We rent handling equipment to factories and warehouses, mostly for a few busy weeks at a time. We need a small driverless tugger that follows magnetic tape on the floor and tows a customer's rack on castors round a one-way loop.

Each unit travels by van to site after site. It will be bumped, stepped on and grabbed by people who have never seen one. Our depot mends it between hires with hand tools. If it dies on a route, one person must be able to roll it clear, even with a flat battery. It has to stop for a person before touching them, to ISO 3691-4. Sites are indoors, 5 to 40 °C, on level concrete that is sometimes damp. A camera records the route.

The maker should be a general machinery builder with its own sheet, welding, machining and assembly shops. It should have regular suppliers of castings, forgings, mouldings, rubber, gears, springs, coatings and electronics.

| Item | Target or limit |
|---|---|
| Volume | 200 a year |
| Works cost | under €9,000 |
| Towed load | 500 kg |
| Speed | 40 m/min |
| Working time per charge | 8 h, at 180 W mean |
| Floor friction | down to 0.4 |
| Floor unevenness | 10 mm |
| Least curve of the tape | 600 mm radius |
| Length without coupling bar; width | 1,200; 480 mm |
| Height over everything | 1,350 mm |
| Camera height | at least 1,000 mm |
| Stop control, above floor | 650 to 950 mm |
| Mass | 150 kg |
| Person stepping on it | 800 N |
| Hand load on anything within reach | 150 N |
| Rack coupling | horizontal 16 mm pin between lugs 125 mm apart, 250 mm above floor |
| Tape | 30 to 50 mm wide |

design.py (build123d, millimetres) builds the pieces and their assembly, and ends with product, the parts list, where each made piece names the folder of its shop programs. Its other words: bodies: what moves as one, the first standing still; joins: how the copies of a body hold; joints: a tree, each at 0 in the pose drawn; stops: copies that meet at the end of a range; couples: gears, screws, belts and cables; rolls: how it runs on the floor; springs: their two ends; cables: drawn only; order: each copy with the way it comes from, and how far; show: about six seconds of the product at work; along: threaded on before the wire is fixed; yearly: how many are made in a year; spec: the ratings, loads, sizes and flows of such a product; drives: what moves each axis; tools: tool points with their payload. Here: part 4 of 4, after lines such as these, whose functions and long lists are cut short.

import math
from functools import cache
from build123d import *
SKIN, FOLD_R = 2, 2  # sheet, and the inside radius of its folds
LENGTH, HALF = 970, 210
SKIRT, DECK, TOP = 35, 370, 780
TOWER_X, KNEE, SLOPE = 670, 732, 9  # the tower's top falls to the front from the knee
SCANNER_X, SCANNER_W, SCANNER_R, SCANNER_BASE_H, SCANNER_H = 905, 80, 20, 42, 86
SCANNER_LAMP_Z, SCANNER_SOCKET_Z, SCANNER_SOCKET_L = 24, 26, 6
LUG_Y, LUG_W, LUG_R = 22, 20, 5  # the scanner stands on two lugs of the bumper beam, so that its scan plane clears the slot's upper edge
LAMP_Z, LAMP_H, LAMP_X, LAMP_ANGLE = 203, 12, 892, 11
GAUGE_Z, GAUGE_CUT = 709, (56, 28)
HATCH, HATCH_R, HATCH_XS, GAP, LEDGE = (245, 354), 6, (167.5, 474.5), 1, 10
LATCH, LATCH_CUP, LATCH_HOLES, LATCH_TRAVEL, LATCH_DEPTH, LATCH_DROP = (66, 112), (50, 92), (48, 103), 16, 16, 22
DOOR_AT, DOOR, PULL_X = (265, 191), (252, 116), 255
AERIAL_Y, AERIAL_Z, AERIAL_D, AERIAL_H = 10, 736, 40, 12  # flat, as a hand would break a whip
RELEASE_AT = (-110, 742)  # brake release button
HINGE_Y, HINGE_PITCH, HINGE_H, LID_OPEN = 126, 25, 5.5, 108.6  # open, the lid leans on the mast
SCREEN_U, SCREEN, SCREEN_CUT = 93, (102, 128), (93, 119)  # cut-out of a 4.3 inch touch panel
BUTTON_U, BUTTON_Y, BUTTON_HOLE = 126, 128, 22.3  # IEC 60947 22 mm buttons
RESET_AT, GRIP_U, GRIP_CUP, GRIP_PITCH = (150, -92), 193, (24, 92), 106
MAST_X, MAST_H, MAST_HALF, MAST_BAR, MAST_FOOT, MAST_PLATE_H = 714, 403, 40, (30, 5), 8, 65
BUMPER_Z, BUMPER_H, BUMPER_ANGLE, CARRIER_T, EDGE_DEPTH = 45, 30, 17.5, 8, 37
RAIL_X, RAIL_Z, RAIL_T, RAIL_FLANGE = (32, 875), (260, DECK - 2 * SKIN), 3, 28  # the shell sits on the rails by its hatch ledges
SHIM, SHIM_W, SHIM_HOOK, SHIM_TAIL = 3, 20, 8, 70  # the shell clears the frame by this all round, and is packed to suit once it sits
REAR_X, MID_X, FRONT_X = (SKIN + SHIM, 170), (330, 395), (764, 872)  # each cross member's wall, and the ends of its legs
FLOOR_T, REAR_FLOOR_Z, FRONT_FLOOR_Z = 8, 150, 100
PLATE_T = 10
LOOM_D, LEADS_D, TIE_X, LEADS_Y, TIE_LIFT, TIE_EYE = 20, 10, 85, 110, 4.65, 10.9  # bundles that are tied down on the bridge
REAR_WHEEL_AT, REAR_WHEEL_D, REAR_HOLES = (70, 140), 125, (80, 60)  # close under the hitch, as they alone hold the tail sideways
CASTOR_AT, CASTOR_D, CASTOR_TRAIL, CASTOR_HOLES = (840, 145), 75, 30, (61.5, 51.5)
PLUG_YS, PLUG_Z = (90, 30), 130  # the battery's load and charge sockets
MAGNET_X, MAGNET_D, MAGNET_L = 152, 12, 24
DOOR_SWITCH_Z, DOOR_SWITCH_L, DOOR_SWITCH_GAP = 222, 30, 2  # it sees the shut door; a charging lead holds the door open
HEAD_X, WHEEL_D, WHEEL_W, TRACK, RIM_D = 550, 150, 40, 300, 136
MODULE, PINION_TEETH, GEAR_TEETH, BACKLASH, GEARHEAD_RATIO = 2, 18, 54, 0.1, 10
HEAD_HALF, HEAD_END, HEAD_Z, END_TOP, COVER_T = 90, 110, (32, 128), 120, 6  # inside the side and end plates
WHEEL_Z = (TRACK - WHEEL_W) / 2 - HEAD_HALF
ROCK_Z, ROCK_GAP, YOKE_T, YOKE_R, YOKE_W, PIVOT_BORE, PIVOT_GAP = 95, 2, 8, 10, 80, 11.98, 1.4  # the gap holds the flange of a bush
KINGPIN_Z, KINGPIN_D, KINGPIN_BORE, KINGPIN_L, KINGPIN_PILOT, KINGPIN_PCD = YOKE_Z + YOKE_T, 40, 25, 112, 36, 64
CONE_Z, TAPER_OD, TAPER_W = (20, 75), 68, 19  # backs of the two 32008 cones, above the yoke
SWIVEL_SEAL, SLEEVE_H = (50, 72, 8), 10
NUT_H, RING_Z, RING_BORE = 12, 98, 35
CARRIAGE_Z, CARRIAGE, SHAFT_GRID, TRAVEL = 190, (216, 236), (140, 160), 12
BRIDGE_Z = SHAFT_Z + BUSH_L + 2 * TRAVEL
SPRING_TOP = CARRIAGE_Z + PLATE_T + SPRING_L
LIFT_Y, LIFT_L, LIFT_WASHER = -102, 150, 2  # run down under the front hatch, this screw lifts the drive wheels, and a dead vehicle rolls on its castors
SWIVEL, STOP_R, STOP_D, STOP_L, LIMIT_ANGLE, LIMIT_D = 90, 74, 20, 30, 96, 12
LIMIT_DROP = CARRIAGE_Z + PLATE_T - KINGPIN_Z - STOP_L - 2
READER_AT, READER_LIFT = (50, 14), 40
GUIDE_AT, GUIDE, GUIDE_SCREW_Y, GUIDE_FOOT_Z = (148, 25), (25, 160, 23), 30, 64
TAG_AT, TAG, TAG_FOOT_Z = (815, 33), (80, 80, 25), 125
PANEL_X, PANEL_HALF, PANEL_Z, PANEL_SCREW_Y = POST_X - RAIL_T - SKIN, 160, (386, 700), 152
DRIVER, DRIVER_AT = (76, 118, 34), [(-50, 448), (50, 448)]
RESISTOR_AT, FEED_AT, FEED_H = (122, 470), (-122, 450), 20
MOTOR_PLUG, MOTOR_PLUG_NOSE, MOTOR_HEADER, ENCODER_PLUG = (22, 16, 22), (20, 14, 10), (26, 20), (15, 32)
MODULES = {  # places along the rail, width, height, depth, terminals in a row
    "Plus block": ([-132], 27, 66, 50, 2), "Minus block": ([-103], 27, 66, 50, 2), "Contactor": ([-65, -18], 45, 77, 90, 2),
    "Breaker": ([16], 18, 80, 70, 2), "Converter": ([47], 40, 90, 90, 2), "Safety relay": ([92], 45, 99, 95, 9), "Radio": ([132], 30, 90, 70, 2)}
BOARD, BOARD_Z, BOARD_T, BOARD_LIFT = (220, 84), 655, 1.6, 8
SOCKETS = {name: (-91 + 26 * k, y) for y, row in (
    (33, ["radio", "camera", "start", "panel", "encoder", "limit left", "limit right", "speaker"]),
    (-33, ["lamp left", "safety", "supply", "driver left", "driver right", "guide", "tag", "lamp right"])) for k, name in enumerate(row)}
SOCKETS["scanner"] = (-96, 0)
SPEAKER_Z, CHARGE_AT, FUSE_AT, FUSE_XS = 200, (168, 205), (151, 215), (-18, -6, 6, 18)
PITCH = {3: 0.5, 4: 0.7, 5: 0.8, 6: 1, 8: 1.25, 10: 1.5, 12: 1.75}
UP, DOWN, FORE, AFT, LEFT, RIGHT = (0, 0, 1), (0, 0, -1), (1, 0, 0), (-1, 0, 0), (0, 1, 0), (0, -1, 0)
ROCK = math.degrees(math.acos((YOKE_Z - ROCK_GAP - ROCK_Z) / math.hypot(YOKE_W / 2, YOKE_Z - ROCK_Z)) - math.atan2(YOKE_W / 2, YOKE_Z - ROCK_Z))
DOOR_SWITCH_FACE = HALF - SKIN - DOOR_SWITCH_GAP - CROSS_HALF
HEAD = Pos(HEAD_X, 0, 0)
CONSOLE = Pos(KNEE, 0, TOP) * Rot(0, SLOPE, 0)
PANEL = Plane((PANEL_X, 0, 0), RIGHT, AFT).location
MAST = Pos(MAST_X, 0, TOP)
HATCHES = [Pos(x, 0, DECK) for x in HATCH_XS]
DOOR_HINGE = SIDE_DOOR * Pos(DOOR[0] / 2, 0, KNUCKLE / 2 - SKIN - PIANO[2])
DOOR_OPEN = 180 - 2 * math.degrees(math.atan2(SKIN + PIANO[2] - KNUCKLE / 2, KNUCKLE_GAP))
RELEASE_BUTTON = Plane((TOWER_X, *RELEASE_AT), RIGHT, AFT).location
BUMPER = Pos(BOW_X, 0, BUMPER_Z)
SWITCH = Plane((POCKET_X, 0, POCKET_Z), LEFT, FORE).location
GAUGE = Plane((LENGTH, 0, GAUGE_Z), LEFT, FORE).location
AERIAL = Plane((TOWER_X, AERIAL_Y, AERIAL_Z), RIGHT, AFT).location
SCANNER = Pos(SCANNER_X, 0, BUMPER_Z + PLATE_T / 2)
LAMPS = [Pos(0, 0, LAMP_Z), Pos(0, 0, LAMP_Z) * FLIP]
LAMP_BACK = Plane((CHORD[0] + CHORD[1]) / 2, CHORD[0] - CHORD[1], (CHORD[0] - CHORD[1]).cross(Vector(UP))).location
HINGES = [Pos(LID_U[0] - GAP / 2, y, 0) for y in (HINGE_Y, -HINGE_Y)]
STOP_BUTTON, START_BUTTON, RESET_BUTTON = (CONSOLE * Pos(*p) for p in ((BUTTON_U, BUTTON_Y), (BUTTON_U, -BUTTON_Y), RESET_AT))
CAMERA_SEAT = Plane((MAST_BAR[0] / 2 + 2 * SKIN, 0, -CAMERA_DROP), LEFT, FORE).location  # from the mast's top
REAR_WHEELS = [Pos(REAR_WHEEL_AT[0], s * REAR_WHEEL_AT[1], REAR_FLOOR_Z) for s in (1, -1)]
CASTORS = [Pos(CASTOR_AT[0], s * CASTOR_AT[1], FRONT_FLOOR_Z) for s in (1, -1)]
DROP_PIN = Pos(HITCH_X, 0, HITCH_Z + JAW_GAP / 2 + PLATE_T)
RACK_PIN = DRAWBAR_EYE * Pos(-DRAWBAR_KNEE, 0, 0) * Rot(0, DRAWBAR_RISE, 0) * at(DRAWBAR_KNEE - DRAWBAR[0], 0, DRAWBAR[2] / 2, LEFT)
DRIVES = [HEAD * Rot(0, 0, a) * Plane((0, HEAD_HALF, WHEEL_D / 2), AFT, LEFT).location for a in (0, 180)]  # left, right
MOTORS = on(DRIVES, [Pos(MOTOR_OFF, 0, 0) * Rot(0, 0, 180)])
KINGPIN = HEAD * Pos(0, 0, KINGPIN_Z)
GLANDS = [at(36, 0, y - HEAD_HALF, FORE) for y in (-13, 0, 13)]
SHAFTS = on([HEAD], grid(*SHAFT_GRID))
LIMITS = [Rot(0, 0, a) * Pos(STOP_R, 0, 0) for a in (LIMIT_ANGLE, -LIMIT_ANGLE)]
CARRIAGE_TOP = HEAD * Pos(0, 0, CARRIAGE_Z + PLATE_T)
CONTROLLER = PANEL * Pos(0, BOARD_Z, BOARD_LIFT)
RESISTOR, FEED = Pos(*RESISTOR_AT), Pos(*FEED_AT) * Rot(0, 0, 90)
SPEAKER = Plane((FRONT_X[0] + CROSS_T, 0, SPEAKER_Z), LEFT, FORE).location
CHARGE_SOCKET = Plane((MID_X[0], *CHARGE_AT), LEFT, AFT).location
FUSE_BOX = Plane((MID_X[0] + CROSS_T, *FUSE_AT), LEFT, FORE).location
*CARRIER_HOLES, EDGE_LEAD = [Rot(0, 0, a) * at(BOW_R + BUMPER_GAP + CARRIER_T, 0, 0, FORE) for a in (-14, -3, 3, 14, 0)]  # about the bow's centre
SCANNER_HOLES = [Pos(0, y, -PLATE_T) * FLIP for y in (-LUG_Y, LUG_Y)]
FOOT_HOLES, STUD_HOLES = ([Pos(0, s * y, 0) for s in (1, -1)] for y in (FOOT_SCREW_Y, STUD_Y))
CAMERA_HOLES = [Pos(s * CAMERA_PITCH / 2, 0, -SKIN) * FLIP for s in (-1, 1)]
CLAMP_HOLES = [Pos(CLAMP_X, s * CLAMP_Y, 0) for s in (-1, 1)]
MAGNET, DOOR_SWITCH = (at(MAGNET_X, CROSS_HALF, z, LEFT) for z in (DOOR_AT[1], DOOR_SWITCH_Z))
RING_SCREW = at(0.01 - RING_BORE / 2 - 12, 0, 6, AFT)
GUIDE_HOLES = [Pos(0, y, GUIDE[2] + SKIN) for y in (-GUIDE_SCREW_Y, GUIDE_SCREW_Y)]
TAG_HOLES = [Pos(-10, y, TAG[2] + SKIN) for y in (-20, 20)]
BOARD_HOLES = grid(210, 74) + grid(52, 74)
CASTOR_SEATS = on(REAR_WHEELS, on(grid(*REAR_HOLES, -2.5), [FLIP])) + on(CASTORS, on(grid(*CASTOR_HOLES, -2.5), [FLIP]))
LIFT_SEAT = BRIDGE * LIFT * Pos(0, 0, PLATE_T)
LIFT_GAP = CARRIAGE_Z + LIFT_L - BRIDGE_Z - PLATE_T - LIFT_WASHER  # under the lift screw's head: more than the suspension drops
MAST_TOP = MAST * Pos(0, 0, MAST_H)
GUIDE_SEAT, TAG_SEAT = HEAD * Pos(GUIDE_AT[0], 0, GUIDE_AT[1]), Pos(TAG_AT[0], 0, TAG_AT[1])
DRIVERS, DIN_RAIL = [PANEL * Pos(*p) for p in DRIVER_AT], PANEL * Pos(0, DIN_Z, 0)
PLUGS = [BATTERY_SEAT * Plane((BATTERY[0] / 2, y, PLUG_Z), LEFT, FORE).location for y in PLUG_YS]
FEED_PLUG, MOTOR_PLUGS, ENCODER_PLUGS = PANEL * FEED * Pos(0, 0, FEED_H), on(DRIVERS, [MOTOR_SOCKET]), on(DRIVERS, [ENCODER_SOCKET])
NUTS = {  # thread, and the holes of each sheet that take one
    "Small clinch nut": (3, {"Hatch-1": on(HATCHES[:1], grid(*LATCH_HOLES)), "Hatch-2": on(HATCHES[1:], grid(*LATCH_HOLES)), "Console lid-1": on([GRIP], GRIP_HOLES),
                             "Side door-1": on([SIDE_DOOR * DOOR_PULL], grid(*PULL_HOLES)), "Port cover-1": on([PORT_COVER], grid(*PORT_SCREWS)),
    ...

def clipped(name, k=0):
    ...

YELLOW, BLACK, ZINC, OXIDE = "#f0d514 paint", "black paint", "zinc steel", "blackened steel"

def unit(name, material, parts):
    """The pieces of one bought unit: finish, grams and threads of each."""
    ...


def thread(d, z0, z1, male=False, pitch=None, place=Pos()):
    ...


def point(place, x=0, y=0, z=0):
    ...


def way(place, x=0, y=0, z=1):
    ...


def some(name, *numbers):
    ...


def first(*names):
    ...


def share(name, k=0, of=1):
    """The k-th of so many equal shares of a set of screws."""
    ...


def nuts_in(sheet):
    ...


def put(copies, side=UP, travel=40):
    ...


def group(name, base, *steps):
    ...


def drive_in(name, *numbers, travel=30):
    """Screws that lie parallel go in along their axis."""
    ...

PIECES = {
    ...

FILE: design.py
    **unit("brake release button on a 16 mm mount, hold to run, 2 NO, 3 A", "aluminium", {
        "Release body": (BLACK, 8, thread(16, 0, -14, True, 1)), "Release cap": (BLACK, 2), "Release nut": ("nickel", 2.4, thread(16, 0, 3, pitch=1))}),
    **unit("safety laser scanner 80 x 80 x 86, IEC 61496 type 3, PL d, 24 V 7 W, protective range 3 m, response 80 ms, scan plane 60 above its foot, "
           "OSSD pair, four field sets on two complementary input pairs, two PNP signal outputs", "aluminium", {
        "Scanner base": ("#2f74a8 paint", 480, *[thread(5, 0, -12, place=Pos(0, 0, PLATE_T) * p) for p in SCANNER_HOLES]), "Scanner hood": ("black plastic", 120)}),
    **unit("magnetic guide sensor, 16 points, RS-485, 24 V 1 W", "aluminium", {"Guide sensor": (BLACK, 190, *[thread(4, -SKIN, -SKIN - 8, place=p) for p in GUIDE_HOLES])}),
    **unit("RFID floor tag reader, RS-485, 24 V 1 W", "ABS", {"Tag reader": ("black plastic", 170, *[thread(4, -SKIN, -SKIN - 8, place=p) for p in TAG_HOLES])}),
    **unit("magnetic encoder ring and reader 64, bore 35, absolute, RS-485, 24 V", "steel", {"Encoder reader": ("zinc", 32), "Encoder ring": (OXIDE, 190, thread(4, 2.4, -12, place=RING_SCREW))}),
    **unit("inductive proximity switch M12 x 1, range 4 mm, PNP, 24 V", "brass", {"Limit switch": ("nickel", 25, thread(LIMIT_D, -LIMIT_DROP, 12, True, 1))}),
    **unit("short inductive proximity switch M12 x 1, 34 long, range 4 mm, PNP, 24 V", "brass", {
        "Door switch": ("nickel", 20, thread(LIMIT_D, DOOR_SWITCH_FACE, DOOR_SWITCH_FACE - DOOR_SWITCH_L, True, 1))}),
    **unit("voice alarm speaker 24 V 3 W", "ABS", {"Speaker": ("black plastic", 160)}),
    **unit("route recorder camera 5 V 2 W", "ABS", {"Camera": ("black plastic", 60, *[thread(3, 0, -7, place=Pos(0, 0, SKIN) * p) for p in CAMERA_HOLES])}),
}
PIECES["Kingpin"]["threads"] = [thread(KINGPIN_D, CONE_Z[1] + SLEEVE_H - 2, RING_Z, True, 1.5)]
PIECES["Gearmotor shaft"]["material"], PIECES["Aerial nut"]["material"] = "steel C45", "brass"
PIECES["Rear floor"]["threads"] = [thread(6, 0, FLOOR_T, place=p) for p in CLAMP_HOLES]
PIECES["Mast leg"]["threads"] = [thread(4, MAST_H, MAST_H - MAST_BAR[1], place=STUD_HOLES[0])]
for name in ("Circlip", "Pin clip", "Grommet", "Cable tie"):
    PIECES[name]["flexible"] = True
for name in ("Hinge screw", "Mast screw", "Camera screw"):
    PIECES[name]["finish"] = OXIDE
for name in ("Shell screw", "Service screw", "Cover screw", "Port screw", "Latch screw"):
    PIECES[name]["finish"] = "stainless steel"

SIDES = list(enumerate(("left", "right"), 1))
DECKS = list(enumerate(("rear", "front"), 1))
BODIES = {
    "frame": first("Rear floor"),
    "carriage": first("Carriage plate", "Swivel housing", "Grease nipple", "Encoder reader") + some("Ball bush", 1, 2, 3, 4) + share("Swivel screw") + share("Bush screw") + share("Reader screw")
    + [copy for name in ("Bearing cup", "Swivel seal", "Stop post", "Stop screw", "Limit switch", "Limit nut", "Reader standoff") for copy in some(name, 1, 2)],
    "yoke": first("Yoke", "Kingpin", "Seal sleeve", "Locknut", "Encoder ring", "Ring screw") + some("Bearing cone", 1, 2) + some("Pivot bush", 1, 2)
    + some("Stop post", 3) + some("Stop screw", 3) + share("Kingpin screw"),
    "head": first("Head cover", "Guide bracket", "Guide sensor") + some("Outer ring", 1, 2, 3, 4)
    + [copy for name in ("Side plate", "End plate", "Gear guard", "Gear seal", "Gearmotor case", "Axle housing", "Circlip", "Pivot screw", "Bracket screw", "Sensor screw") for copy in some(name, 1, 2)]
    + [copy for name in ("Housing screw", "Gearmotor screw", "End plate screw", "Guard screw", "Head screw") for copy in share(name)],
    "lift screw": first("Lift screw"),
    "side door": first("Side door", "Door leaf", "Door pull") + some("Latch screw", 9, 10, 11, 12) + nuts_in("Side door-1"),
    "drawbar": first("Drawbar", "Drawbar tube"),
    "drop pin": first("Drop pin", "Pin clip"),
    "lid": first("Console lid", "Lid grip", "Touch panel", "Touch glass", "Stop disc", "Stop body", "Stop nut", "Stop contacts", "Start body", "Start cap", "Start nut",
                 "Start contacts", "Reset body", "Reset cap", "Reset nut") + some("Moving leaf", 1, 2) + some("Panel clamp", 1, 2)
    + share("Clamp screw") + share("Hinge screw", 1, 2) + some("Latch screw", 13, 14) + nuts_in("Console lid-1"),
    "stop button": first("Stop head"),
    "isolator": first("Isolator shaft", "Isolator knob"),
}
for k, side in SIDES:
    BODIES[f"{side} wheel"] = [f"{name}-{k}" for name in ("Tyre", "Wheel hub", "Wheel gear", "Axle", "Axle spacer", "Axle screw", "Wheel screw")] \
        + some("Inner ring", 2 * k - 1, 2 * k) + some("Axle key", 2 * k - 1, 2 * k) + some("Axle cap", k, k + 2)
    BODIES[f"{side} pinion"] = [f"{name}-{k}" for name in ("Gearmotor shaft", "Pinion", "Pinion key", "Pinion washer", "Pinion screw")]
    BODIES[f"{side} rear wheel"] = some("Rear wheel", k)
    BODIES[f"{side} castor"] = some("Castor fork", k)
    BODIES[f"{side} castor wheel"] = some("Castor wheel", k)
for k, end in DECKS:
    BODIES[f"{end} hatch"] = some("Hatch", k) + some("Hatch rib", 2 * k - 1, 2 * k) + some("Latch pan", k) + some("Latch screw", *range(4 * k - 3, 4 * k + 1)) + nuts_in(f"Hatch-{k}")
    BODIES[f"{end} latch"] = some("Latch slider", k) + some("Latch bar", k) + share("Bar screw", k - 1, 2)


def joint(name, kind, base, where, axis, moves=None, **more):
    return {"name": name, "type": kind, "on": base, "moves": moves or name, "at": where, "axis": list(axis), **more}


LIFT_TURN = 360 * (LIFT_GAP + TRAVEL) / PITCH[10]
JOINTS = [
    joint("suspension", "slide", "frame", point(CARRIAGE_TOP), UP, "carriage", range=[-TRAVEL, TRAVEL]),
    joint("lift screw", "screw", "carriage", point(LIFT_SEAT), DOWN, pitch=PITCH[10], range=[0, LIFT_TURN], after={"suspension": TRAVEL}),  # it draws the carriage up
    joint("swivel", "hinge", "carriage", point(KINGPIN), UP, "yoke", range=[-SWIVEL, SWIVEL]),
    joint("rock", "hinge", "yoke", point(HEAD, z=ROCK_Z), FORE, "head", range=[-ROCK, ROCK], holds_by="load"),
    joint("hitch", "hinge", "frame", point(DROP_PIN), UP, "drawbar", range=[-90, 90]),  # it also pitches 3 degrees in the jaws, and stands in the middle of that play
    joint("drop pin", "hinge", "frame", point(DROP_PIN), UP, range=[-61.3, 49.9]),  # until its clip meets the clevis; without the clip it pulls out
    joint("lid", "hinge", "frame", point(CONSOLE * HINGES[0], z=HINGE_H), RIGHT, range=[0, LID_OPEN], holds_by=first("Fixed leaf", "Moving leaf")),
    joint("side door", "hinge", "frame", point(DOOR_HINGE), DOWN, range=[0, DOOR_OPEN], holds_by=first("Side door", "Door magnet")),
    joint("stop button", "slide", "lid", point(STOP_BUTTON), way(STOP_BUTTON, z=-1), range=[0, 5], holds_by=first("Stop body", "Stop head")),
    joint("isolator", "hinge", "frame", point(SWITCH), FORE, range=[0, 90], holds_by=first("Isolator body", "Isolator shaft")),  # on to off
]
for k, side in SIDES:
    JOINTS += [
        joint(f"{side} wheel", "hinge", "head", point(DRIVES[k - 1], z=WHEEL_Z + WHEEL_W / 2), LEFT),
        joint(f"{side} pinion", "hinge", "head", point(MOTORS[k - 1]), LEFT),
        joint(f"{side} rear wheel", "hinge", "frame", point(REAR_WHEELS[k - 1], z=REAR_WHEEL_D / 2 - REAR_FLOOR_Z), LEFT),
        joint(f"{side} castor", "hinge", "frame", point(CASTORS[k - 1]), UP),
        joint(f"{side} castor wheel", "hinge", f"{side} castor", point(CASTORS[k - 1], -CASTOR_TRAIL, 0, CASTOR_D / 2 - FRONT_FLOOR_Z), LEFT)]
for k, end in DECKS:
    JOINTS += [
        joint(f"{end} hatch", "slide", "frame", point(HATCHES[k - 1]), UP, range=[0, 60], comes_out=True, holds_by="hand",
              after={f"{end} latch": LATCH_TRAVEL}),  # it has no guide, and is lifted off
        joint(f"{end} latch", "slide", f"{end} hatch", point(HATCHES[k - 1]), FORE, range=[0, LATCH_TRAVEL],
              holds_by=[f"Latch pan-{k}", f"Latch slider-{k}"])]  # the unit's own spring shuts it


def joins(kind, *pairs):
    return [[a, b, kind] for a, b in pairs]


STANDOFFS = some("Board standoff", *range(1, len(BOARD_HOLES) + 1))
CLIPPED = [f"{name}-{n}" for name, (places, *_) in MODULES.items() for n in range(1, len(places) + 1)]
JOINS = [
    *joins("weld",  # frame: MIG fillets, in a jig
           *[(f"{member} member-1", f"{rail} rail-1") for member in ("Rear", "Middle", "Front") for rail in ("Left", "Right")],
           *[("Rear floor-1", copy) for copy in first("Rear member", "Middle member", "Battery tray")], ("Front floor-1", "Front member-1"), ("Hitch pad-1", "Rear member-1"),
           *[(copy, rail) for k, rail in enumerate(first("Left rail", "Right rail"), 1) for copy in ("Deck bearer-1", f"Bridge seat-{k}", f"Tower post-{k}")],
           *[(strut, copy) for strut in some("Bumper strut", 1, 2) for copy in first("Front floor", "Bumper beam")]),
    *joins("weld",  # shell: TIG seams, ground flush
           *[(side, copy) for side in first("Left side", "Right side") for copy in first("Shell", "Rear panel", "Tower back", "Tower top", "Deck")], ("Shell-1", "Tower top-1"),
           ("Deck-1", "Rear panel-1"), ("Deck-1", "Tower back-1"), ("Tower top-1", "Tower back-1"), ("Console ledge-1", "Tower top-1"),
           ("Mast beam-1", "Tower top-1"), ("Mast beam-1", "Tower back-1"),
           *[("Deck-1", copy) for copy in some("Hatch ledge", 1, 2)], *[("Shell-1", copy) for copy in some("Niche plate", 1, 2) + first("Switch pocket")],
           *[(wing, plate) for wing in some("Niche wing", 1, 2) for plate in some("Niche plate", 1, 2)]),
    *joins("weld", ("Mast leg-1", "Mast leg-2"), *[("Mast plate-1", leg) for leg in some("Mast leg", 1, 2)], *[("Clevis plate-1", jaw) for jaw in some("Clevis jaw", 1, 2)]),
    *joins("weld", ("Drawbar tube-1", "Drawbar-1"), *[(f"Hatch rib-{n}", f"Hatch-{(n + 1) // 2}") for n in (1, 2, 3, 4)]),
    *joins("weld", ("Door hinge-1", "Left side-1"), ("Door leaf-1", "Side door-1")),  # spot welds
    *joins("press", *[(f"Inner ring-{n}", f"Axle-{(n + 1) // 2}") for n in (1, 2, 3, 4)],
           *[(f"{name}-{k}", seat) for k in (1, 2)
             for name, seat in (("Bearing cup", "Swivel housing-1"), ("Swivel seal", "Swivel housing-1"), ("Gear seal", f"Gear guard-{k}"), ("Pivot bush", "Yoke-1"))]),
    *joins("press",  # self-clinching
           *[(nut, sheet) for sheet in NUTS["Small clinch nut"][1] | NUTS["Large clinch nut"][1] for nut in nuts_in(sheet)], *[(copy, "Electrical plate-1") for copy in STANDOFFS]),
    *joins("tie", *[(copy, "Mast leg-2") for copy in some("Cable tie", 1, 2)]),
    *joins("overmould", ("Tyre-1", "Wheel hub-1"), ("Tyre-2", "Wheel hub-2")),
    *joins("glue", ("Lamp lens-1", "Shell-1"), ("Lamp lens-2", "Shell-1"), ("Contact edge-1", "Bumper carrier-1"), ("Touch glass-1", "Touch panel-1"),
           ("Gauge display-1", "Gauge case-1")),
    *joins("snap", *[(copy, "DIN rail-1") for copy in CLIPPED], ("Gauge case-1", "Shell-1"), ("Grommet-1", "Tower top-1"), ("Pin clip-1", "Drop pin-1"),
           ("Circlip-1", "Axle housing-1"), ("Circlip-2", "Axle housing-2"), ("Motor plug-1", "Servo driver-1"), ("Motor plug-2", "Servo driver-2")),
    *joins("press", ("Battery plug-1", "Battery-1"), ("Battery plug-2", "Battery-1"),
           ("Isolator plug-1", "Isolator socket-1")),  # their contact springs hold them, and a hand pulls them out
    *joins("press", ("Isolator knob-1", "Isolator shaft-1")),  # a square drives the knob, and a screw in its middle keeps it on
    *joins("glue",  # threadlocker, listed only for the screws of what turns
           *[(f"{screw} screw-{k}", f"{shaft}-{k}") for k in (1, 2) for screw, shaft in (("Axle", "Axle"), ("Wheel", "Axle"), ("Pinion", "Gearmotor shaft"), ("Pivot", "End plate"))]),
]


def drive_steps(k):
    """One side of the head: the bearings are pressed on the axle and slide into the housing; then plate, gearmotor and gears."""
    out, inward = way(DRIVES[k - 1]), way(DRIVES[k - 1], z=-1)
    rings = [some("Outer ring", n) + some("Inner ring", n) for n in (2 * k - 1, 2 * k)]
    fours = range(4 * k - 3, 4 * k + 1)
    return [
        group(f"axle {k}", f"Axle-{k}", put(rings[1], inward, 70), put(f"Axle spacer-{k}", inward, 60), put(rings[0], inward), put(f"Axle cap-{k}", inward), drive_in("Axle screw", k),
              put(f"Axle housing-{k}", inward, 80), put(f"Circlip-{k}", out, 70), put(some("Axle key", 2 * k - 1, 2 * k), UP)),
        group(f"case {k}", f"Gear guard-{k}", put(f"Gear seal-{k}", out)),
        group(f"drive {k}", f"Side plate-{k}", put(f"@axle {k}", inward, 80), drive_in("Housing screw", *fours, travel=70),
              put(some("Gearmotor case", k) + some("Gearmotor shaft", k), inward, 100), drive_in("Gearmotor screw", *fours),
              put(f"Pinion key-{k}", way(MOTORS[k - 1], 1, 0, 0), 10), put(f"Pinion-{k}", out), put(f"Pinion washer-{k}", out), drive_in("Pinion screw", k), put(f"Wheel gear-{k}", out, 60)),
        group(f"wheel {k}", f"Wheel hub-{k}", {"put": [f"Tyre-{k}"], "in_place": "poured"})]  # the hub stands in the injection mould


def wheel_steps(k):
    out = way(DRIVES[k - 1])
    return [put(f"@case {k}", out, 80), drive_in("Guard screw", *range(4 * k - 3, 4 * k + 1), travel=45), put(f"@wheel {k}", out), put(f"Axle cap-{k + 2}", out), drive_in("Wheel screw", k)]


def hatch_steps(k):
    return [group(f"hatch {k}", f"Hatch-{k}", put(some("Hatch rib", 2 * k - 1, 2 * k), DOWN), put(nuts_in(f"Hatch-{k}"), DOWN)), put(f"@hatch {k}"),
            put(some("Latch pan", k) + some("Latch slider", k)), drive_in("Latch screw", *range(4 * k - 3, 4 * k + 1)),
            put(f"Latch bar-{k}", DOWN, 350), drive_in("Bar screw", 2 * k - 1, 2 * k)]


def lamp_steps(k):
    back = way(LAMPS[k - 1] * LAMP_BACK, z=-1)
    return [group(f"lamp {k}", f"Lamp lens-{k}", put(f"Lamp board-{k}", back), put(some("Lamp screw", 2 * k - 1, 2 * k), back)),
            {"put": [f"@lamp {k}"], "path": [way(LAMPS[k - 1] * LAMP_BACK, z=-160), [0, 0, -LAMP_Z]]}]


def shim_steps(k):
    """The shims of one side, two from under the skirt and two from inside the tower: each slides over its screw and drops."""
    s, n = (1, 1) if k == 1 else (-1, 4)
    ways_out = {n: [[SHIM_W, 0, 0], [0, 0, -340]], n + 1: [[SHIM_W, 0, 0], [0, 0, 100], [0, -70 * s, 0], [0, 0, 420]],
                n + 2: [[95, 0, 0], [0, -70 * s, 0], [0, 0, 190]], 6 + k: [[0, -SHIM_W * s, 0], [0, 0, -210]]}
    return [{"put": [f"Shell shim-{number}"], "path": [[0, 0, SHIM_HOOK], *moves]} for number, moves in ways_out.items()]


FACE, UNDER = way(CONSOLE), way(CONSOLE, z=-1)
ORDER = [
    {"put": ["Rear floor-1"]}, put("Battery tray-1"), put("Rear member-1", UP, 120), put("Hitch pad-1", UP, 120), put("Middle member-1", UP, 120),
    put("Left rail-1", LEFT), put("Deck bearer-1", RIGHT), put("Right rail-1", RIGHT), put("Front member-1", DOWN), put("Front floor-1", DOWN), put(some("Tower post", 1, 2)),
    put("Bridge seat-1", RIGHT), put("Bridge seat-2", LEFT),  # the jig holds both by their threads, in one plane
    put(some("Bumper strut", 1, 2), DOWN), put("Bumper beam-1", FORE),
    *[put(some("Rear bracket", k) + some("Rear wheel", k), DOWN) for k in (1, 2)],
    *[put(some("Castor plate", k) + some("Castor fork", k) + some("Castor wheel", k), DOWN) for k in (1, 2)],
    put(some("Castor washer", *range(1, len(CASTOR_SEATS) + 1)), DOWN, REAR_FLOOR_Z + 20), drive_in("Castor screw", travel=REAR_FLOOR_Z + 20),
    put("Drain strap-1", DOWN), drive_in("Strap screw"), put("Tail weight-1", UP, 220), drive_in("Weight screw"), put("Door switch-1", LEFT), put("Door nut-1", RIGHT),
    group("tag", "Tag reader-1", put("Tag bracket-1"), drive_in("Sensor screw", 3, 4)), put("@tag", DOWN, 140), drive_in("Bracket screw", 3, 4),
    put("Speaker-1", FORE, 120), drive_in("Speaker screw"), put("Charge socket-1", LEFT, 80), drive_in("Socket screw"), put("Fuse box-1", FORE), drive_in("Fuse box screw"),

    *drive_steps(1), *drive_steps(2),
    group("guide", "Guide sensor-1", put("Guide bracket-1"), drive_in("Sensor screw", 1, 2)),
    group("head", "End plate-1", put("@drive 1", LEFT, 200), put("End plate-2", AFT), drive_in("End plate screw", 1, 2, 3, 4), put("@drive 2", RIGHT, 200),
          drive_in("End plate screw", 5, 6, 7, 8), put("Head cover-1"), drive_in("Head screw"), *wheel_steps(1), *wheel_steps(2), put("@guide", FORE), drive_in("Bracket screw", 1, 2)),
    group("yoke", "Yoke-1", put("Pivot bush-1", AFT, 20), put("Pivot bush-2", FORE, 20), put("Stop post-3"), drive_in("Stop screw", 3, travel=45), put("Kingpin-1"), drive_in("Kingpin screw")),
    group("swivel", "Swivel housing-1", put(first("Bearing cup", "Bearing cone"), DOWN), put("Swivel seal-1", DOWN),
          put(some("Bearing cup", 2) + some("Bearing cone", 2)), put("Swivel seal-2"), put("Grease nipple-1", AFT)),
    group("carriage", "Carriage plate-1", put(some("Stop post", 1, 2), DOWN), drive_in("Stop screw", 1, 2, travel=45), put("@swivel", DOWN, 60), drive_in("Swivel screw"),
          put(some("Ball bush", 1, 2, 3, 4), DOWN, 130), drive_in("Bush screw"), put("@yoke", DOWN, 120), put("Seal sleeve-1"), put("Locknut-1"), put("Encoder ring-1"), put("Ring screw-1", AFT),
          put(some("Limit switch", 1, 2)), put(some("Limit nut", 1, 2)), put(some("Reader standoff", 1, 2)), put("Encoder reader-1"), drive_in("Reader screw"),
          put(some("Spring", 1, 2, 3, 4), UP, 130)),
    # the shafts stand fast in their sockets first; a bench press runs the carriage up them against its springs
    group("suspension", "Bridge-1", put(some("Guide shaft", 1, 2, 3, 4), DOWN), drive_in("Bridge screw"), put(some("Preload screw", 1, 2, 3, 4)), put(some("Preload nut", 1, 2, 3, 4)),
          put(some("Preload bar", 1, 2), DOWN, 160), put("@carriage", DOWN, 160), put(some("Shaft cap", 1, 2, 3, 4), DOWN), drive_in("Shaft screw"),
          put("Lift washer-1"), put("Lift screw-1", UP, LIFT_L + 10)),
    # the shims are peeled until the bridge stands on all four without rocking
    put(some("Seat shim", 1, 2, 3, 4)), put("@suspension", UP, 310), put(some("Seat washer", 1, 2, 3, 4)), drive_in("Seat screw"),
    put("@head", DOWN, 160), put("Pivot screw-1", FORE), put("Pivot screw-2", AFT),
    put("Loom tie-1"), put(some("Lead tie", 1, 2)), drive_in("Tie screw"),

    put(some("Battery rod", 1, 2)), put("Battery-1", UP, 210), put("Battery bar-1"), put(some("Battery nut", 1, 2)), put(some("Battery plug", 1, 2), FORE, 20),
    put(first("Scanner base", "Scanner hood")), drive_in("Scanner screw"),

    group("deck", "Deck-1", put(some("Hatch ledge", 1, 2), DOWN)),
    group("top", "Tower top-1", put(nuts_in("Tower top-1"), UNDER), put("Console ledge-1", UNDER), put("Mast beam-1", DOWN)),
    group("mast", "Mast leg-1", put("Mast plate-1", RIGHT), put("Mast leg-2", RIGHT, 50), put(some("Camera stud", 1, 2))),
    group("camera", "Camera bracket-1", put("Camera-1", FORE), drive_in("Camera screw")),
    group("door", "Side door-1", put(nuts_in("Side door-1"), RIGHT), put(first("Door hinge", "Door leaf"), RIGHT)),
    group("left side", "Left side-1", put("@door", RIGHT)),
    group("back", "Tower back-1", put(nuts_in("Tower back-1"), FORE, 70)),
    group("shell", "Shell-1", put("Niche plate-1", AFT, 120), put(some("Niche wing", 1, 2), AFT, 120), put("Niche plate-2", AFT, 120), put("Switch pocket-1", AFT, 120),
          put("@left side", LEFT), put("Right side-1", RIGHT), put("Rear panel-1", AFT), put("@deck", UP, TOP - DECK + 20), put("@back", AFT, 80), put("@top"),
          *lamp_steps(1), *lamp_steps(2),
          put(first("Isolator body", "Isolator shaft"), AFT, 60), put("Isolator dial-1", FORE), put("Isolator knob-1", FORE, 50), put(first("Gauge case", "Gauge display"), FORE),
          put("Aerial-1", AFT), put("Aerial nut-1", FORE), put(first("Release body", "Release cap"), AFT), put("Release nut-1", FORE), put("Grommet-1"), put("@mast"), drive_in("Mast screw"),
          put("@camera"), put("Camera saddle-1"), put(some("Wing nut", 1, 2)), {"put": some("Cable tie", 1, 2), "in_place": "tied"}, *hatch_steps(1), *hatch_steps(2)),
    # the shell comes down on the frame that was drilled through it; its screws are started, the shims hung on them, and then they are tightened
    put("@shell", UP, 720), drive_in("Shell screw", 1, 2, 3, 4), drive_in("Shell screw", 5, 6, 7, 8), drive_in("Shell screw", 9, 10), *shim_steps(1), *shim_steps(2),
    put("Bumper carrier-1", FORE), *[drive_in("Bumper screw", n) for n in (1, 2, 3, 4)], put("Contact edge-1", FORE),
    group("port", "Port cover-1", put(nuts_in("Port cover-1"), LEFT)), put("@port", DOWN, 220), drive_in("Cover screw"), drive_in("Port screw"),
    *[{"put": [name], "path": [[0, -17, 0], [PULL_X - MAGNET_X, 0, 0], [0, 60, 0]]} for name in ("Door magnet-1", "Door nut-2")],
    put("Door pull-1", LEFT), drive_in("Latch screw", 9, 10, 11, 12),

    # the wired plate goes in by the tower's back, where every terminal and socket faces the fitter
    group("electrics", "Electrical plate-1", put(nuts_in("Electrical plate-1") + STANDOFFS, FORE),
          put(some("Servo driver", 1, 2) + first("DIN rail", "Precharge resistor", "Isolator socket"), AFT), drive_in("Device screw"), drive_in("Small device screw"),
          put(CLIPPED, AFT), put("Controller board-1", AFT), drive_in("Board screw")),
    put("@electrics", AFT, 160), drive_in("Plate screw"), put(some("Motor plug", 1, 2) + some("Encoder plug", 1, 2) + first("Isolator plug"), AFT, 140),
    put("Service cover-1", AFT), drive_in("Service screw"),
    group("console", "Console lid-1", put(nuts_in("Console lid-1"), UNDER), *[put(some("Fixed leaf", k) + some("Moving leaf", k), FACE) for k in (1, 2)], drive_in("Hinge screw", 5, 6, 7, 8),
          put("Lid grip-1", FACE), drive_in("Latch screw", 13, 14), put(first("Touch panel", "Touch glass"), FACE),
          *[{"put": [f"Panel clamp-{k}"], "path": [way(CONSOLE, z=2.3), [0, 15 * s, 0]]} for k, s in ((1, 1), (2, -1))], drive_in("Clamp screw"),
          put("Stop disc-1", FACE), *[put(first(*pair), FACE) for pair in (("Stop body", "Stop head"), ("Start body", "Start cap"), ("Reset body", "Reset cap"))],
          put(first("Stop nut", "Start nut", "Reset nut"), UNDER), put(first("Stop contacts", "Start contacts"), UNDER)),
    put("@console", FACE, 70), drive_in("Hinge screw", 1, 2, 3, 4),
    group("clevis", "Clevis plate-1", put(some("Clevis jaw", 1, 2), AFT)), put("@clevis", AFT), drive_in("Hitch screw", travel=60),
    group("drawbar", "Drawbar-1", put("Drawbar tube-1", AFT)), put("@drawbar", AFT, 60), put("Drop pin-1", UP, 60), put("Pin clip-1", RIGHT, 50),
]


def lead(d, finish, *route):
    """A cable round the corners of its route, in bends of three and a half diameters; a name changes the body that it is tied to."""
    body, corners = "frame", []
    for item in route:
        if isinstance(item, str):
            body = item
        else:
            corners.append((body, Vector(*item)))
    runs = [b - a for (_, a), (_, b) in zip(corners, corners[1:])]
    through = [(*corners[0], runs[0])]
    for k, (body, corner) in enumerate(corners[1:-1]):
        before, after = runs[k], runs[k + 1]
        room = min(before.length * (0.95 if k == 0 else 0.48), after.length * (0.95 if k == len(runs) - 2 else 0.48))
        back = min(max(3.5 * d * math.tan(math.radians(before.get_angle(after)) / 2), 2 * d), room)
        through += [(body, corner - before.normalized() * back, before), (body, corner + after.normalized() * back, after)]
    through.append((*corners[-1], runs[-1]))
    return {"d": d, "finish": finish, "through": [[body, [round(v, 2) for v in p], [round(v, 3) for v in run.normalized()]] for body, p, run in through]}


def terminal(name, row, n, k=0):
    """row: 1 above, -1 below; n counts from the left."""
    _, width, height, depth, ways = MODULES[name]
    return point(clipped(name, k), (n - (ways + 1) / 2) * width / ways, row * (height / 2 - 8), depth - 10.5)


def driver_socket(k, x):
    """A place on a driver's upper terminals: supply on the left, control on the right."""
    return point(DRIVERS[k], x, 37, DRIVER[2])


def socket(name):
    return point(CONTROLLER, *SOCKETS[name], BOARD_T)


def reach(lane, end):
    """The last two corners of a cable that is plugged into the electrical plate from behind."""
    return (lane, end[1], end[2]), end


def jumper(d, finish, a, b, lane):
    return lead(d, finish, *reach(lane, a)[::-1], *reach(lane, b))


def rise(lane, end, z):
    """From under the plate, straight up to a terminal."""
    return (lane, end[1], z), *reach(lane, end)


def by_side(lane, end, z):
    """From under the plate, up beside it to a socket of the board, so that the devices stay clear."""
    y = math.copysign(PANEL_HALF + 8, end[1])
    return (lane, y, z), (lane, y, end[2]), *reach(lane, end)


def from_head(d, finish, start, bore, route, end, lane):
    """Up through the kingpin and the bridge, where it is free to twist and to rise, and forward through the loom's tie."""
    x, y, z = HEAD_X + bore[0], bore[1], LOOM_Z - bore[0]
    return lead(d, finish, "head", *start, (x, y, start[-1][2]), "frame", (x, y, z), (HEAD_X + TIE_X + 25, y, z), *route(lane, end, z))


def from_scanner(y, z, back, top):
    """Back from its socket, and up behind the niche."""
    corner = point(SCANNER_LEAD, -back, y, z)
    return point(SCANNER_LEAD, 0, y, z), corner, (*corner[:2], top)


def over_bridge(side):
    """A battery lead through both ties."""
    return [(x, LEADS_Y + 2.5 * side, LEAD_Z) for x in (HEAD_X - 130, HEAD_X + TIE_X + 25)]

def from_lid(d, start, end, lane, *loop):
    """Along the lid to the hinge line, and down behind it; a lead to a high terminal hangs in a loop, which the lid takes up as it opens."""
    u, y, w = start
    return lead(d, GREY, "lid", point(CONSOLE, u, y, w), point(CONSOLE, u, y, w - 23), point(CONSOLE, 50, y, -42), "frame", (KNEE + 38, y, PANEL_Z[1] - 10),
                *(loop or [(lane, y, BOARD_Z)]), *reach(lane, end))


# Rails and circuits
#   Battery, 24 V 60 Ah: 6 mm2 pair, 40 A fuse beside the battery, isolator (by its keyed plug), plus and minus blocks; 21 A with both motors at rated torque, 40 A for seconds at their peak.
#   Drive rail, 24 V: plus block, two 50 A contactors in series, 4 mm2 to each servo driver (15 A rated, 30 A peak). The first closes half a second before
#     the second, and charges the drivers through 10 ohm (2.4 A). Each driver feeds its motor (20 A peak) by a 4 x 1.5 mm2 lead on a rectangular 30 A plug,
#     and its encoder (5 V) by another on a round M12 plug.
#     In service the motors brake into the battery; with torque off their 20 V stay under the rail's, so no resistor has to take them.
#   Control rail, 24 V 4 A: plus block, 6 A breaker, converter; it feeds the safety relay, the scanner and the controller board.
#   Safety relay: its four safe outputs feed each contactor's coil, safe torque off of both drivers, and both brake coils (24 V, 0.3 A each, on leads of their own).
#     Its signal outputs are the drivers' halt line, SAFE to the controller, and the scanner's four field inputs. It reads both wheels' speeds from the drivers' encoder outputs.
#   Field stop, category 1, not latched: either of the scanner's two OSSDs falls, each on a safe input of its own, or the controller's RUN pulses cease. The relay drops the halt line, and the drivers
#     ramp down at 0.32 m/s2, still steering. At rest it takes the torque off and sets the brakes, sooner if the speed lags the ramp by 0.1 s. The contactors stay in,
#     and two seconds after the field is clear the vehicle sounds its speaker and drives on by itself.
#   Emergency stop, category 0, latched: only the stop button (2 NC) and the contact edge. All four safe outputs fall, and come back on the reset button,
#     if both contactors' mirror contacts are shut. The brakes give 100 N at each tread, of 170 N of grip on a floor of 0.4 friction, so the wheels keep rolling.
#     With the drives off, the release button opens both brakes while it is held; without a battery, the lift screw raises the drive wheels.
#   Fields, from the contact edge's face: the long protective field is 1.55 m, the three short ones of bends and stations 0.7 m, the warning field 3 m; each is 0.3 m wider
#     a side than the train's path. The controller only asks for a short one; the relay grants it while both wheels run under 0.3 m/s, and stops the drives over 0.7 m/s.
#     It selects the field by two complementary pairs of lines; any other code turns the OSSDs off. The scanner protects people, and the contact edge backs it up.
#   Charging: the lead holds the side door open, and while the door switch sees no door the relay keeps torque off and brakes on, whatever start button or radio ask.
#   Controller board, 5 V 0.5 A of its own: each socket carries supply and signal. RS-485 A: both drivers, guide sensor, tag reader, swivel encoder.
#     RS-485 B: touch panel, radio. Inputs: scanner (warning, stop), safety relay, start button, both limit switches.
#     Outputs: RUN and two field requests to the relay (high side, 22 V into 3 kohm), both lamps, speaker. The camera takes 5 V.
#   The gauge reads behind the breaker; the charging socket goes by the 30 A fuse to the battery's charge port. No rail is tied to the frame.
RED, DARK, GREY, ORANGE, SAFE = "red rubber", "black rubber", "grey rubber", "orange rubber", "yellow rubber"
RAIL_RUN, UNDER_PLATE, LOOP_Z = RAIL_Z[0] + 22, PANEL_Z[0] - 34, 635
LOOM_Z, LEAD_Z = (BRIDGE_Z + PLATE_T + TIE_LIFT + d / 2 for d in (LOOM_D, LEADS_D))
CHARGE_IN, CHARGE_OUT, LOAD_IN, LOAD_OUT = (point(FUSE_BOX, x, 29, 12) for x in FUSE_XS)
FEED_IN, FEED_OUT = ([point(PANEL * FEED, x, y, 12) for y in (12, 36)] for x in (-8, 8))
RELAY_IN, RELAY_OUT = ([terminal("Safety relay", row, n) for n in range(1, MODULES["Safety relay"][-1] + 1)] for row in (1, -1))
SCANNER_LEAD = SCANNER * Pos(-SCANNER_W / 2 - SCANNER_SOCKET_L, 0, SCANNER_SOCKET_Z)
CABLES = [
    *[lead(5, RED, point(plug, 8, 0, 30), point(plug, 8, 0, 52), (*fuse[:2], z), fuse) for plug, fuse, z in ((PLUGS[0], LOAD_IN, 290), (PLUGS[1], CHARGE_IN, 274))],
    lead(5, RED, LOAD_OUT, (*LOAD_OUT[:2], LEAD_Z), *over_bridge(1), (*FEED_IN[1][:2], LEAD_Z), *FEED_IN[::-1]),
    lead(5, DARK, point(PLUGS[0], -8, 0, 30), point(PLUGS[0], -8, 0, 90), *over_bridge(-1), *rise(712, terminal("Minus block", -1, 1), LEAD_Z)),
    lead(5, RED, CHARGE_OUT, (*CHARGE_OUT[:2], 280), (MID_X[0] - 8, 100, 272), point(CHARGE_SOCKET, -68, -8, 8), point(CHARGE_SOCKET, -24, -8, 8)),
    lead(5, DARK, point(CHARGE_SOCKET, -24, 8, 8), (MID_X[0] - 8, PLUG_YS[1] - 8, CHARGE_AT[1] - 8), *reach(MID_X[0] - 8, point(PLUGS[1], -8, 0, 30))),
    *[lead(5, RED, point(SWITCH, s * 16, 0, -SKIN - 46), point(SWITCH, s * 16, 0, -SKIN - 72), (862, 110 + s * 8, UNDER_PLATE + 18 - 4 * s),
           *rise(738 - 4 * s, point(FEED_PLUG, s * 8, 0, 30), UNDER_PLATE + 18 - 4 * s)) for s in (1, -1)],
    lead(5, RED, *FEED_OUT, (750, FEED_OUT[1][1], FEED_AT[1] + 30), *reach(750, terminal("Plus block", -1, 1))),
    jumper(5, RED, terminal("Plus block", 1, 2), terminal("Contactor", 1, 1), 712),
    jumper(5, RED, terminal("Contactor", -1, 1), terminal("Contactor", 1, 1, 1), 714),
    *[lead(2.5, RED, point(PANEL * RESISTOR, 0, s * 24, 7), point(PANEL * RESISTOR, 0, s * 34, 7), point(PANEL * RESISTOR, 0, s * 34, PANEL_X - lane), *reach(lane, end))
      for s, lane, end in ((1, 698, terminal("Contactor", 1, 1, 1)), (-1, 702, terminal("Contactor", -1, 1, 1)))],
    *[jumper(4, RED, terminal("Contactor", -1, 1, 1), driver_socket(k, -23), 716) for k in (0, 1)],
    *[jumper(4, DARK, terminal("Minus block", -1, 2), driver_socket(k, -13), 718 - 8 * k) for k in (0, 1)],
    jumper(4, RED, terminal("Plus block", -1, 2), terminal("Breaker", -1, 1), 704),
    jumper(2.5, RED, terminal("Breaker", 1, 2), terminal("Converter", 1, 1), 724),
    jumper(2.5, DARK, terminal("Minus block", 1, 2), terminal("Converter", 1, 2), 706),
    jumper(4, GREY, terminal("Converter", -1, 1), socket("supply"), 696),
    jumper(4, GREY, terminal("Converter", -1, 2), RELAY_OUT[0], 714),
    *[jumper(4, SAFE, RELAY_OUT[1 + k], terminal("Contactor", -1, 2, k), 692 - 5 * k) for k in (0, 1)],  # coil and mirror contact
    *[jumper(4, SAFE, RELAY_OUT[3 + k], driver_socket(k, 8), 706 + 6 * k) for k in (0, 1)],  # safe torque off, halt
    *[jumper(4, "green rubber", driver_socket(k, 18), RELAY_OUT[7 + k], 690 + 5 * k) for k in (0, 1)],  # wheel speed
    jumper(4, GREY, RELAY_IN[0], socket("safety"), 714),
    *[jumper(4, GREY, driver_socket(k, 28), socket(f"driver {side}"), 708) for k, side in enumerate(("left", "right"))],
    jumper(4, GREY, terminal("Radio", 1, 1), socket("radio"), 700),
    *[from_head(d, finish, [point(MOTORS[k] * gland)], (x * s, y * s), rise, end, lane) for k, s in ((0, 1), (1, -1)) for d, finish, gland, x, y, end, lane in (
        (4, SAFE, GLANDS[0], -1.5, -7.3, RELAY_OUT[5 + k], 700), (7, ORANGE, GLANDS[1], -3.7, -1.5, point(MOTOR_PLUGS[k], z=MOTOR_PLUG[2]), 720),
        (5, "green rubber", GLANDS[2], -3.5, 5, point(ENCODER_PLUGS[k], z=ENCODER_PLUG[1]), 728))],
    from_head(4, GREY, [point(GUIDE_SEAT, 0, 58, GUIDE[2] + 8), point(HEAD, GUIDE_AT[0], 58, END_TOP + 4), point(HEAD, 95, 58, END_TOP + 4), point(HEAD, 40, -10, 114)],
              (7.5, -2.6), by_side, socket("guide"), 750),
    lead(4, GREY, "carriage", point(CARRIAGE_TOP, READER_AT[0] - 4, 0, READER_LIFT + 10), point(CARRIAGE_TOP, 115, 0, READER_LIFT + 10), "frame", (720, 0, RAIL_RUN),
         *by_side(755, socket("encoder"), RAIL_RUN)),
    *[lead(3, GREY, "carriage", point(CARRIAGE_TOP * p, z=18), point(CARRIAGE_TOP * p, z=58), "frame", (HEAD_X + 50, s * 36, RAIL_RUN), (690, s * 36, RAIL_RUN),
           *by_side(742 + 3 * s, socket(name), RAIL_RUN + 6 * s)) for p, s, name in zip(LIMITS, (1, -1), ("limit left", "limit right"))],
    lead(4, GREY, *from_scanner(2.5, 0, 22, UNDER_PLATE), *by_side(775, socket("scanner"), UNDER_PLATE)),
    lead(4, SAFE, *from_scanner(-2.5, 0, 22, UNDER_PLATE + 8), *rise(684, RELAY_IN[1], UNDER_PLATE + 8)),  # OSSD 1 and 2
    lead(3, SAFE, *from_scanner(0, 4, 17, UNDER_PLATE + 14), *rise(684, RELAY_IN[7], UNDER_PLATE + 14)),  # field select
    lead(3, SAFE, point(DOOR_SWITCH, z=DOOR_SWITCH_FACE - DOOR_SWITCH_L - 4), (MAGNET_X, 152, DOOR_SWITCH_Z), (200, 168, 275), (250, 188, RAIL_RUN + 14),
         (689, 188, RAIL_RUN + 14), *rise(689, RELAY_IN[4], RAIL_RUN + 14)),  # inside the left rail
    lead(4, SAFE, point(BUMPER * EDGE_LEAD), (SCANNER_X - LUG_W, 0, BUMPER_Z), (861, -40, BUMPER_Z), (861, -40, UNDER_PLATE), *rise(684, RELAY_IN[2], UNDER_PLATE)),
    lead(4, GREY, point(TAG_SEAT, 22, 20, TAG[2] + 8), point(TAG_SEAT, 22, 20, 290), *by_side(765, socket("tag"), TAG_AT[1] + 290)),
    *[lead(2, finish, point(SPEAKER, s, 35, 16), point(SPEAKER, s, 100, 16), *by_side(782 + s, point(Pos(0, s, 0), *socket("speaker")), SPEAKER_Z + 100))
      for s, finish in ((1.25, RED), (-1.25, DARK))],
    *[lead(2, finish, point(p * LAMP_BACK, k * s, 0, -BOARD_T), point(p * LAMP_BACK, k * s, 0, -25), (895, s * 140 + k, UNDER_PLATE - 10),
           *by_side(788 + k, point(Pos(0, k, 0), *socket(name)), UNDER_PLATE - 10))
      for p, s, name in zip(LAMPS, (1, -1), ("lamp left", "lamp right")) for k, finish in ((1.25, RED), (-1.25, DARK))],
    *[lead(2, finish, point(GAUGE, 14 + 5 * s, 0, -24), (730, 14 + 5 * s, GAUGE_Z), *reach(730, end))
      for s, finish, end in ((-1, RED, terminal("Breaker", 1, 1)), (1, DARK, terminal("Minus block", 1, 1)))],
    lead(3, DARK, point(AERIAL, z=-9), (694, AERIAL_Y, AERIAL_Z), (694, -140, PANEL_Z[1]), *reach(694, terminal("Radio", 1, 2))),
    lead(3, SAFE, point(RELEASE_BUTTON, z=-14), (704, *RELEASE_AT), *reach(704, RELAY_IN[6])),
    lead(3, DARK, point(MAST_TOP * CAMERA_SEAT, -34, 6, 11), point(MAST_TOP * CAMERA_SEAT, -46, 6, 11), point(MAST_TOP * CAMERA_SEAT, -46, -24, 11), point(MAST_TOP, 28, -30, -88),
         point(MAST_TOP, 0, -33.4, -112), point(MAST, 0, -33.4, 36), point(MAST, 0, 0, 20), point(MAST, 0, 0, -66), *reach(760, socket("camera"))),
    from_lid(5, (BUTTON_U, BUTTON_Y, -45), RELAY_IN[3], 708),
    from_lid(4, (BUTTON_U, -BUTTON_Y, -46), socket("start"), 764),
    from_lid(3, (*RESET_AT, -14), RELAY_IN[5], 718, (745, RESET_AT[1], LOOP_Z), (745, 0, LOOP_Z), (718, 0, LOOP_Z)),
    from_lid(4, (SCREEN_U + 20, -40, -30), socket("panel"), 772, (772, -40, LOOP_Z), (772, socket("panel")[1], LOOP_Z)),
]


WHEEL_TORQUE = round(0.64 * GEARHEAD_RATIO * GEAR_TEETH / PINION_TEETH * 0.9)  # N m: 200 W at 3000 rpm, 90% through the gears
product = {
    "name": "Magnetic-tape tugger AGV, 500 kg",
    "yearly": 200,
    "pieces": PIECES,
    "bodies": BODIES,
    "joins": JOINS,
    "joints": JOINTS,
    "stops": [
        {"joint": "suspension", "at": -TRAVEL, "between": first("Ball bush", "Shaft cap")},
        {"joint": "suspension", "at": TRAVEL, "between": first("Ball bush", "Bridge")},
        {"joint": "lift screw", "at": LIFT_TURN, "between": first("Lift screw", "Lift washer")},
        {"joint": "swivel", "at": -SWIVEL, "between": some("Stop post", 3, 1)},
        {"joint": "swivel", "at": SWIVEL, "between": some("Stop post", 3, 2)},
        *[{"joint": "rock", "at": s * ROCK, "between": first("Head cover", "Yoke")} for s in (-1, 1)],
        *[{"joint": f"{end} hatch", "at": 0, "between": [f"Hatch-{k}", f"Hatch ledge-{k}"]} for k, end in DECKS],
        {"joint": "side door", "at": 0, "between": first("Side door", "Door magnet")},
        {"joint": "lid", "at": 0, "between": first("Console lid", "Console ledge")},
        {"joint": "lid", "at": LID_OPEN, "between": first("Console lid", "Mast leg")},
    ],
    "couples": [{"follows": f"{side} pinion", "drive": f"{side} wheel", "ratio": -GEAR_TEETH / PINION_TEETH, "between": [f"Pinion-{k}", f"Wheel gear-{k}"]} for k, side in SIDES],
    "drives": [{"joint": f"{side} wheel", "by": [f"Gearmotor case-{k}", f"Gearmotor shaft-{k}"], "rated": WHEEL_TORQUE, "peak": 2 * WHEEL_TORQUE, "speed": 510, "brake": True}
               for k, side in SIDES],
    "tools": [{"on": "Drawbar tube-1", "at": point(RACK_PIN), "payload_kg": 0}],  # it tows 500 kg, which stand on the cart's castors; their pull is under "loads"
    "springs": [{"copy": f"Spring-{k}", "from": ["carriage", point(p, z=CARRIAGE_Z + PLATE_T)], "to": ["frame", point(p, z=SPRING_TOP)]} for k, p in enumerate(SHAFTS, 1)],
    "rolls": {"along": list(FORE), "wheels": [[f"{side} {wheel}", f"{tyre}-{k}"] for wheel, tyre in (("wheel", "Tyre"), ("rear wheel", "Rear wheel"), ("castor wheel", "Castor wheel"))
                                              for k, side in SIDES]},
    "cables": CABLES,
    "order": ORDER,
    "show": [
        {"light": True, "seconds": 0.4},
        {"move": {"roll": 700}, "seconds": 1.6},
        {"move": {"swivel": 50, "left wheel": -100, "right wheel": 100, "hitch": -30, "left castor": 55, "right castor": 45}, "seconds": 1},
        {"move": {"swivel": -50, "left wheel": 100, "right wheel": -100, "hitch": 30, "left castor": -45, "right castor": -55}, "seconds": 1.4},
        {"move": {"swivel": 0, "left wheel": 0, "right wheel": 0, "hitch": 0, "left castor": 0, "right castor": 0}, "seconds": 0.8},
        {"move": {"roll": 950, "suspension": 9, "rock": 2}, "seconds": 0.6},
        {"move": {"roll": 1200, "suspension": 0, "rock": 0}, "seconds": 0.6},
        {"move": {"lid": 70}, "seconds": 0.7},
    ],
    "spec": {
        "grams": 115000,
        "size": [None, 2 * HALF, None], "volts": 24, "watts": 180, "run_hours": 8,  # the mean of a shift; both motors at their rating draw 500 W
        # The tyres pass 510 N on dry concrete and 340 N at a friction of 0.4; tugger and rated cart together take 310 N to start at 0.2 m/s2, and 250 N at the 0.1 of bends.
        # With the drawbar at 30 degrees and a friction of 0.4, a stop asks 97 N of the rear wheels' 112 N of side grip, and a start 120 N of 139 N.
        # The frame is built for both motors' peak, as in a snatch.
        "loads": [{"on": "Drawbar tube-1", "newtons": 900, "way": list(AFT), "at": point(RACK_PIN)},
                  {"on": "Deck-1", "newtons": 800, "way": list(DOWN), "at": [sum(HATCH_XS) / 2, 0, DECK]},  # someone steps between the hatches
                  {"on": "Bumper carrier-1", "newtons": 3700, "way": list(AFT), "at": point(BUMPER * EDGE_LEAD)},  # the train's 137 J over the edge's depth
                  *[{"joint": f"{side} wheel", "newton_metres": 2 * WHEEL_TORQUE} for _, side in SIDES]],
    },
}
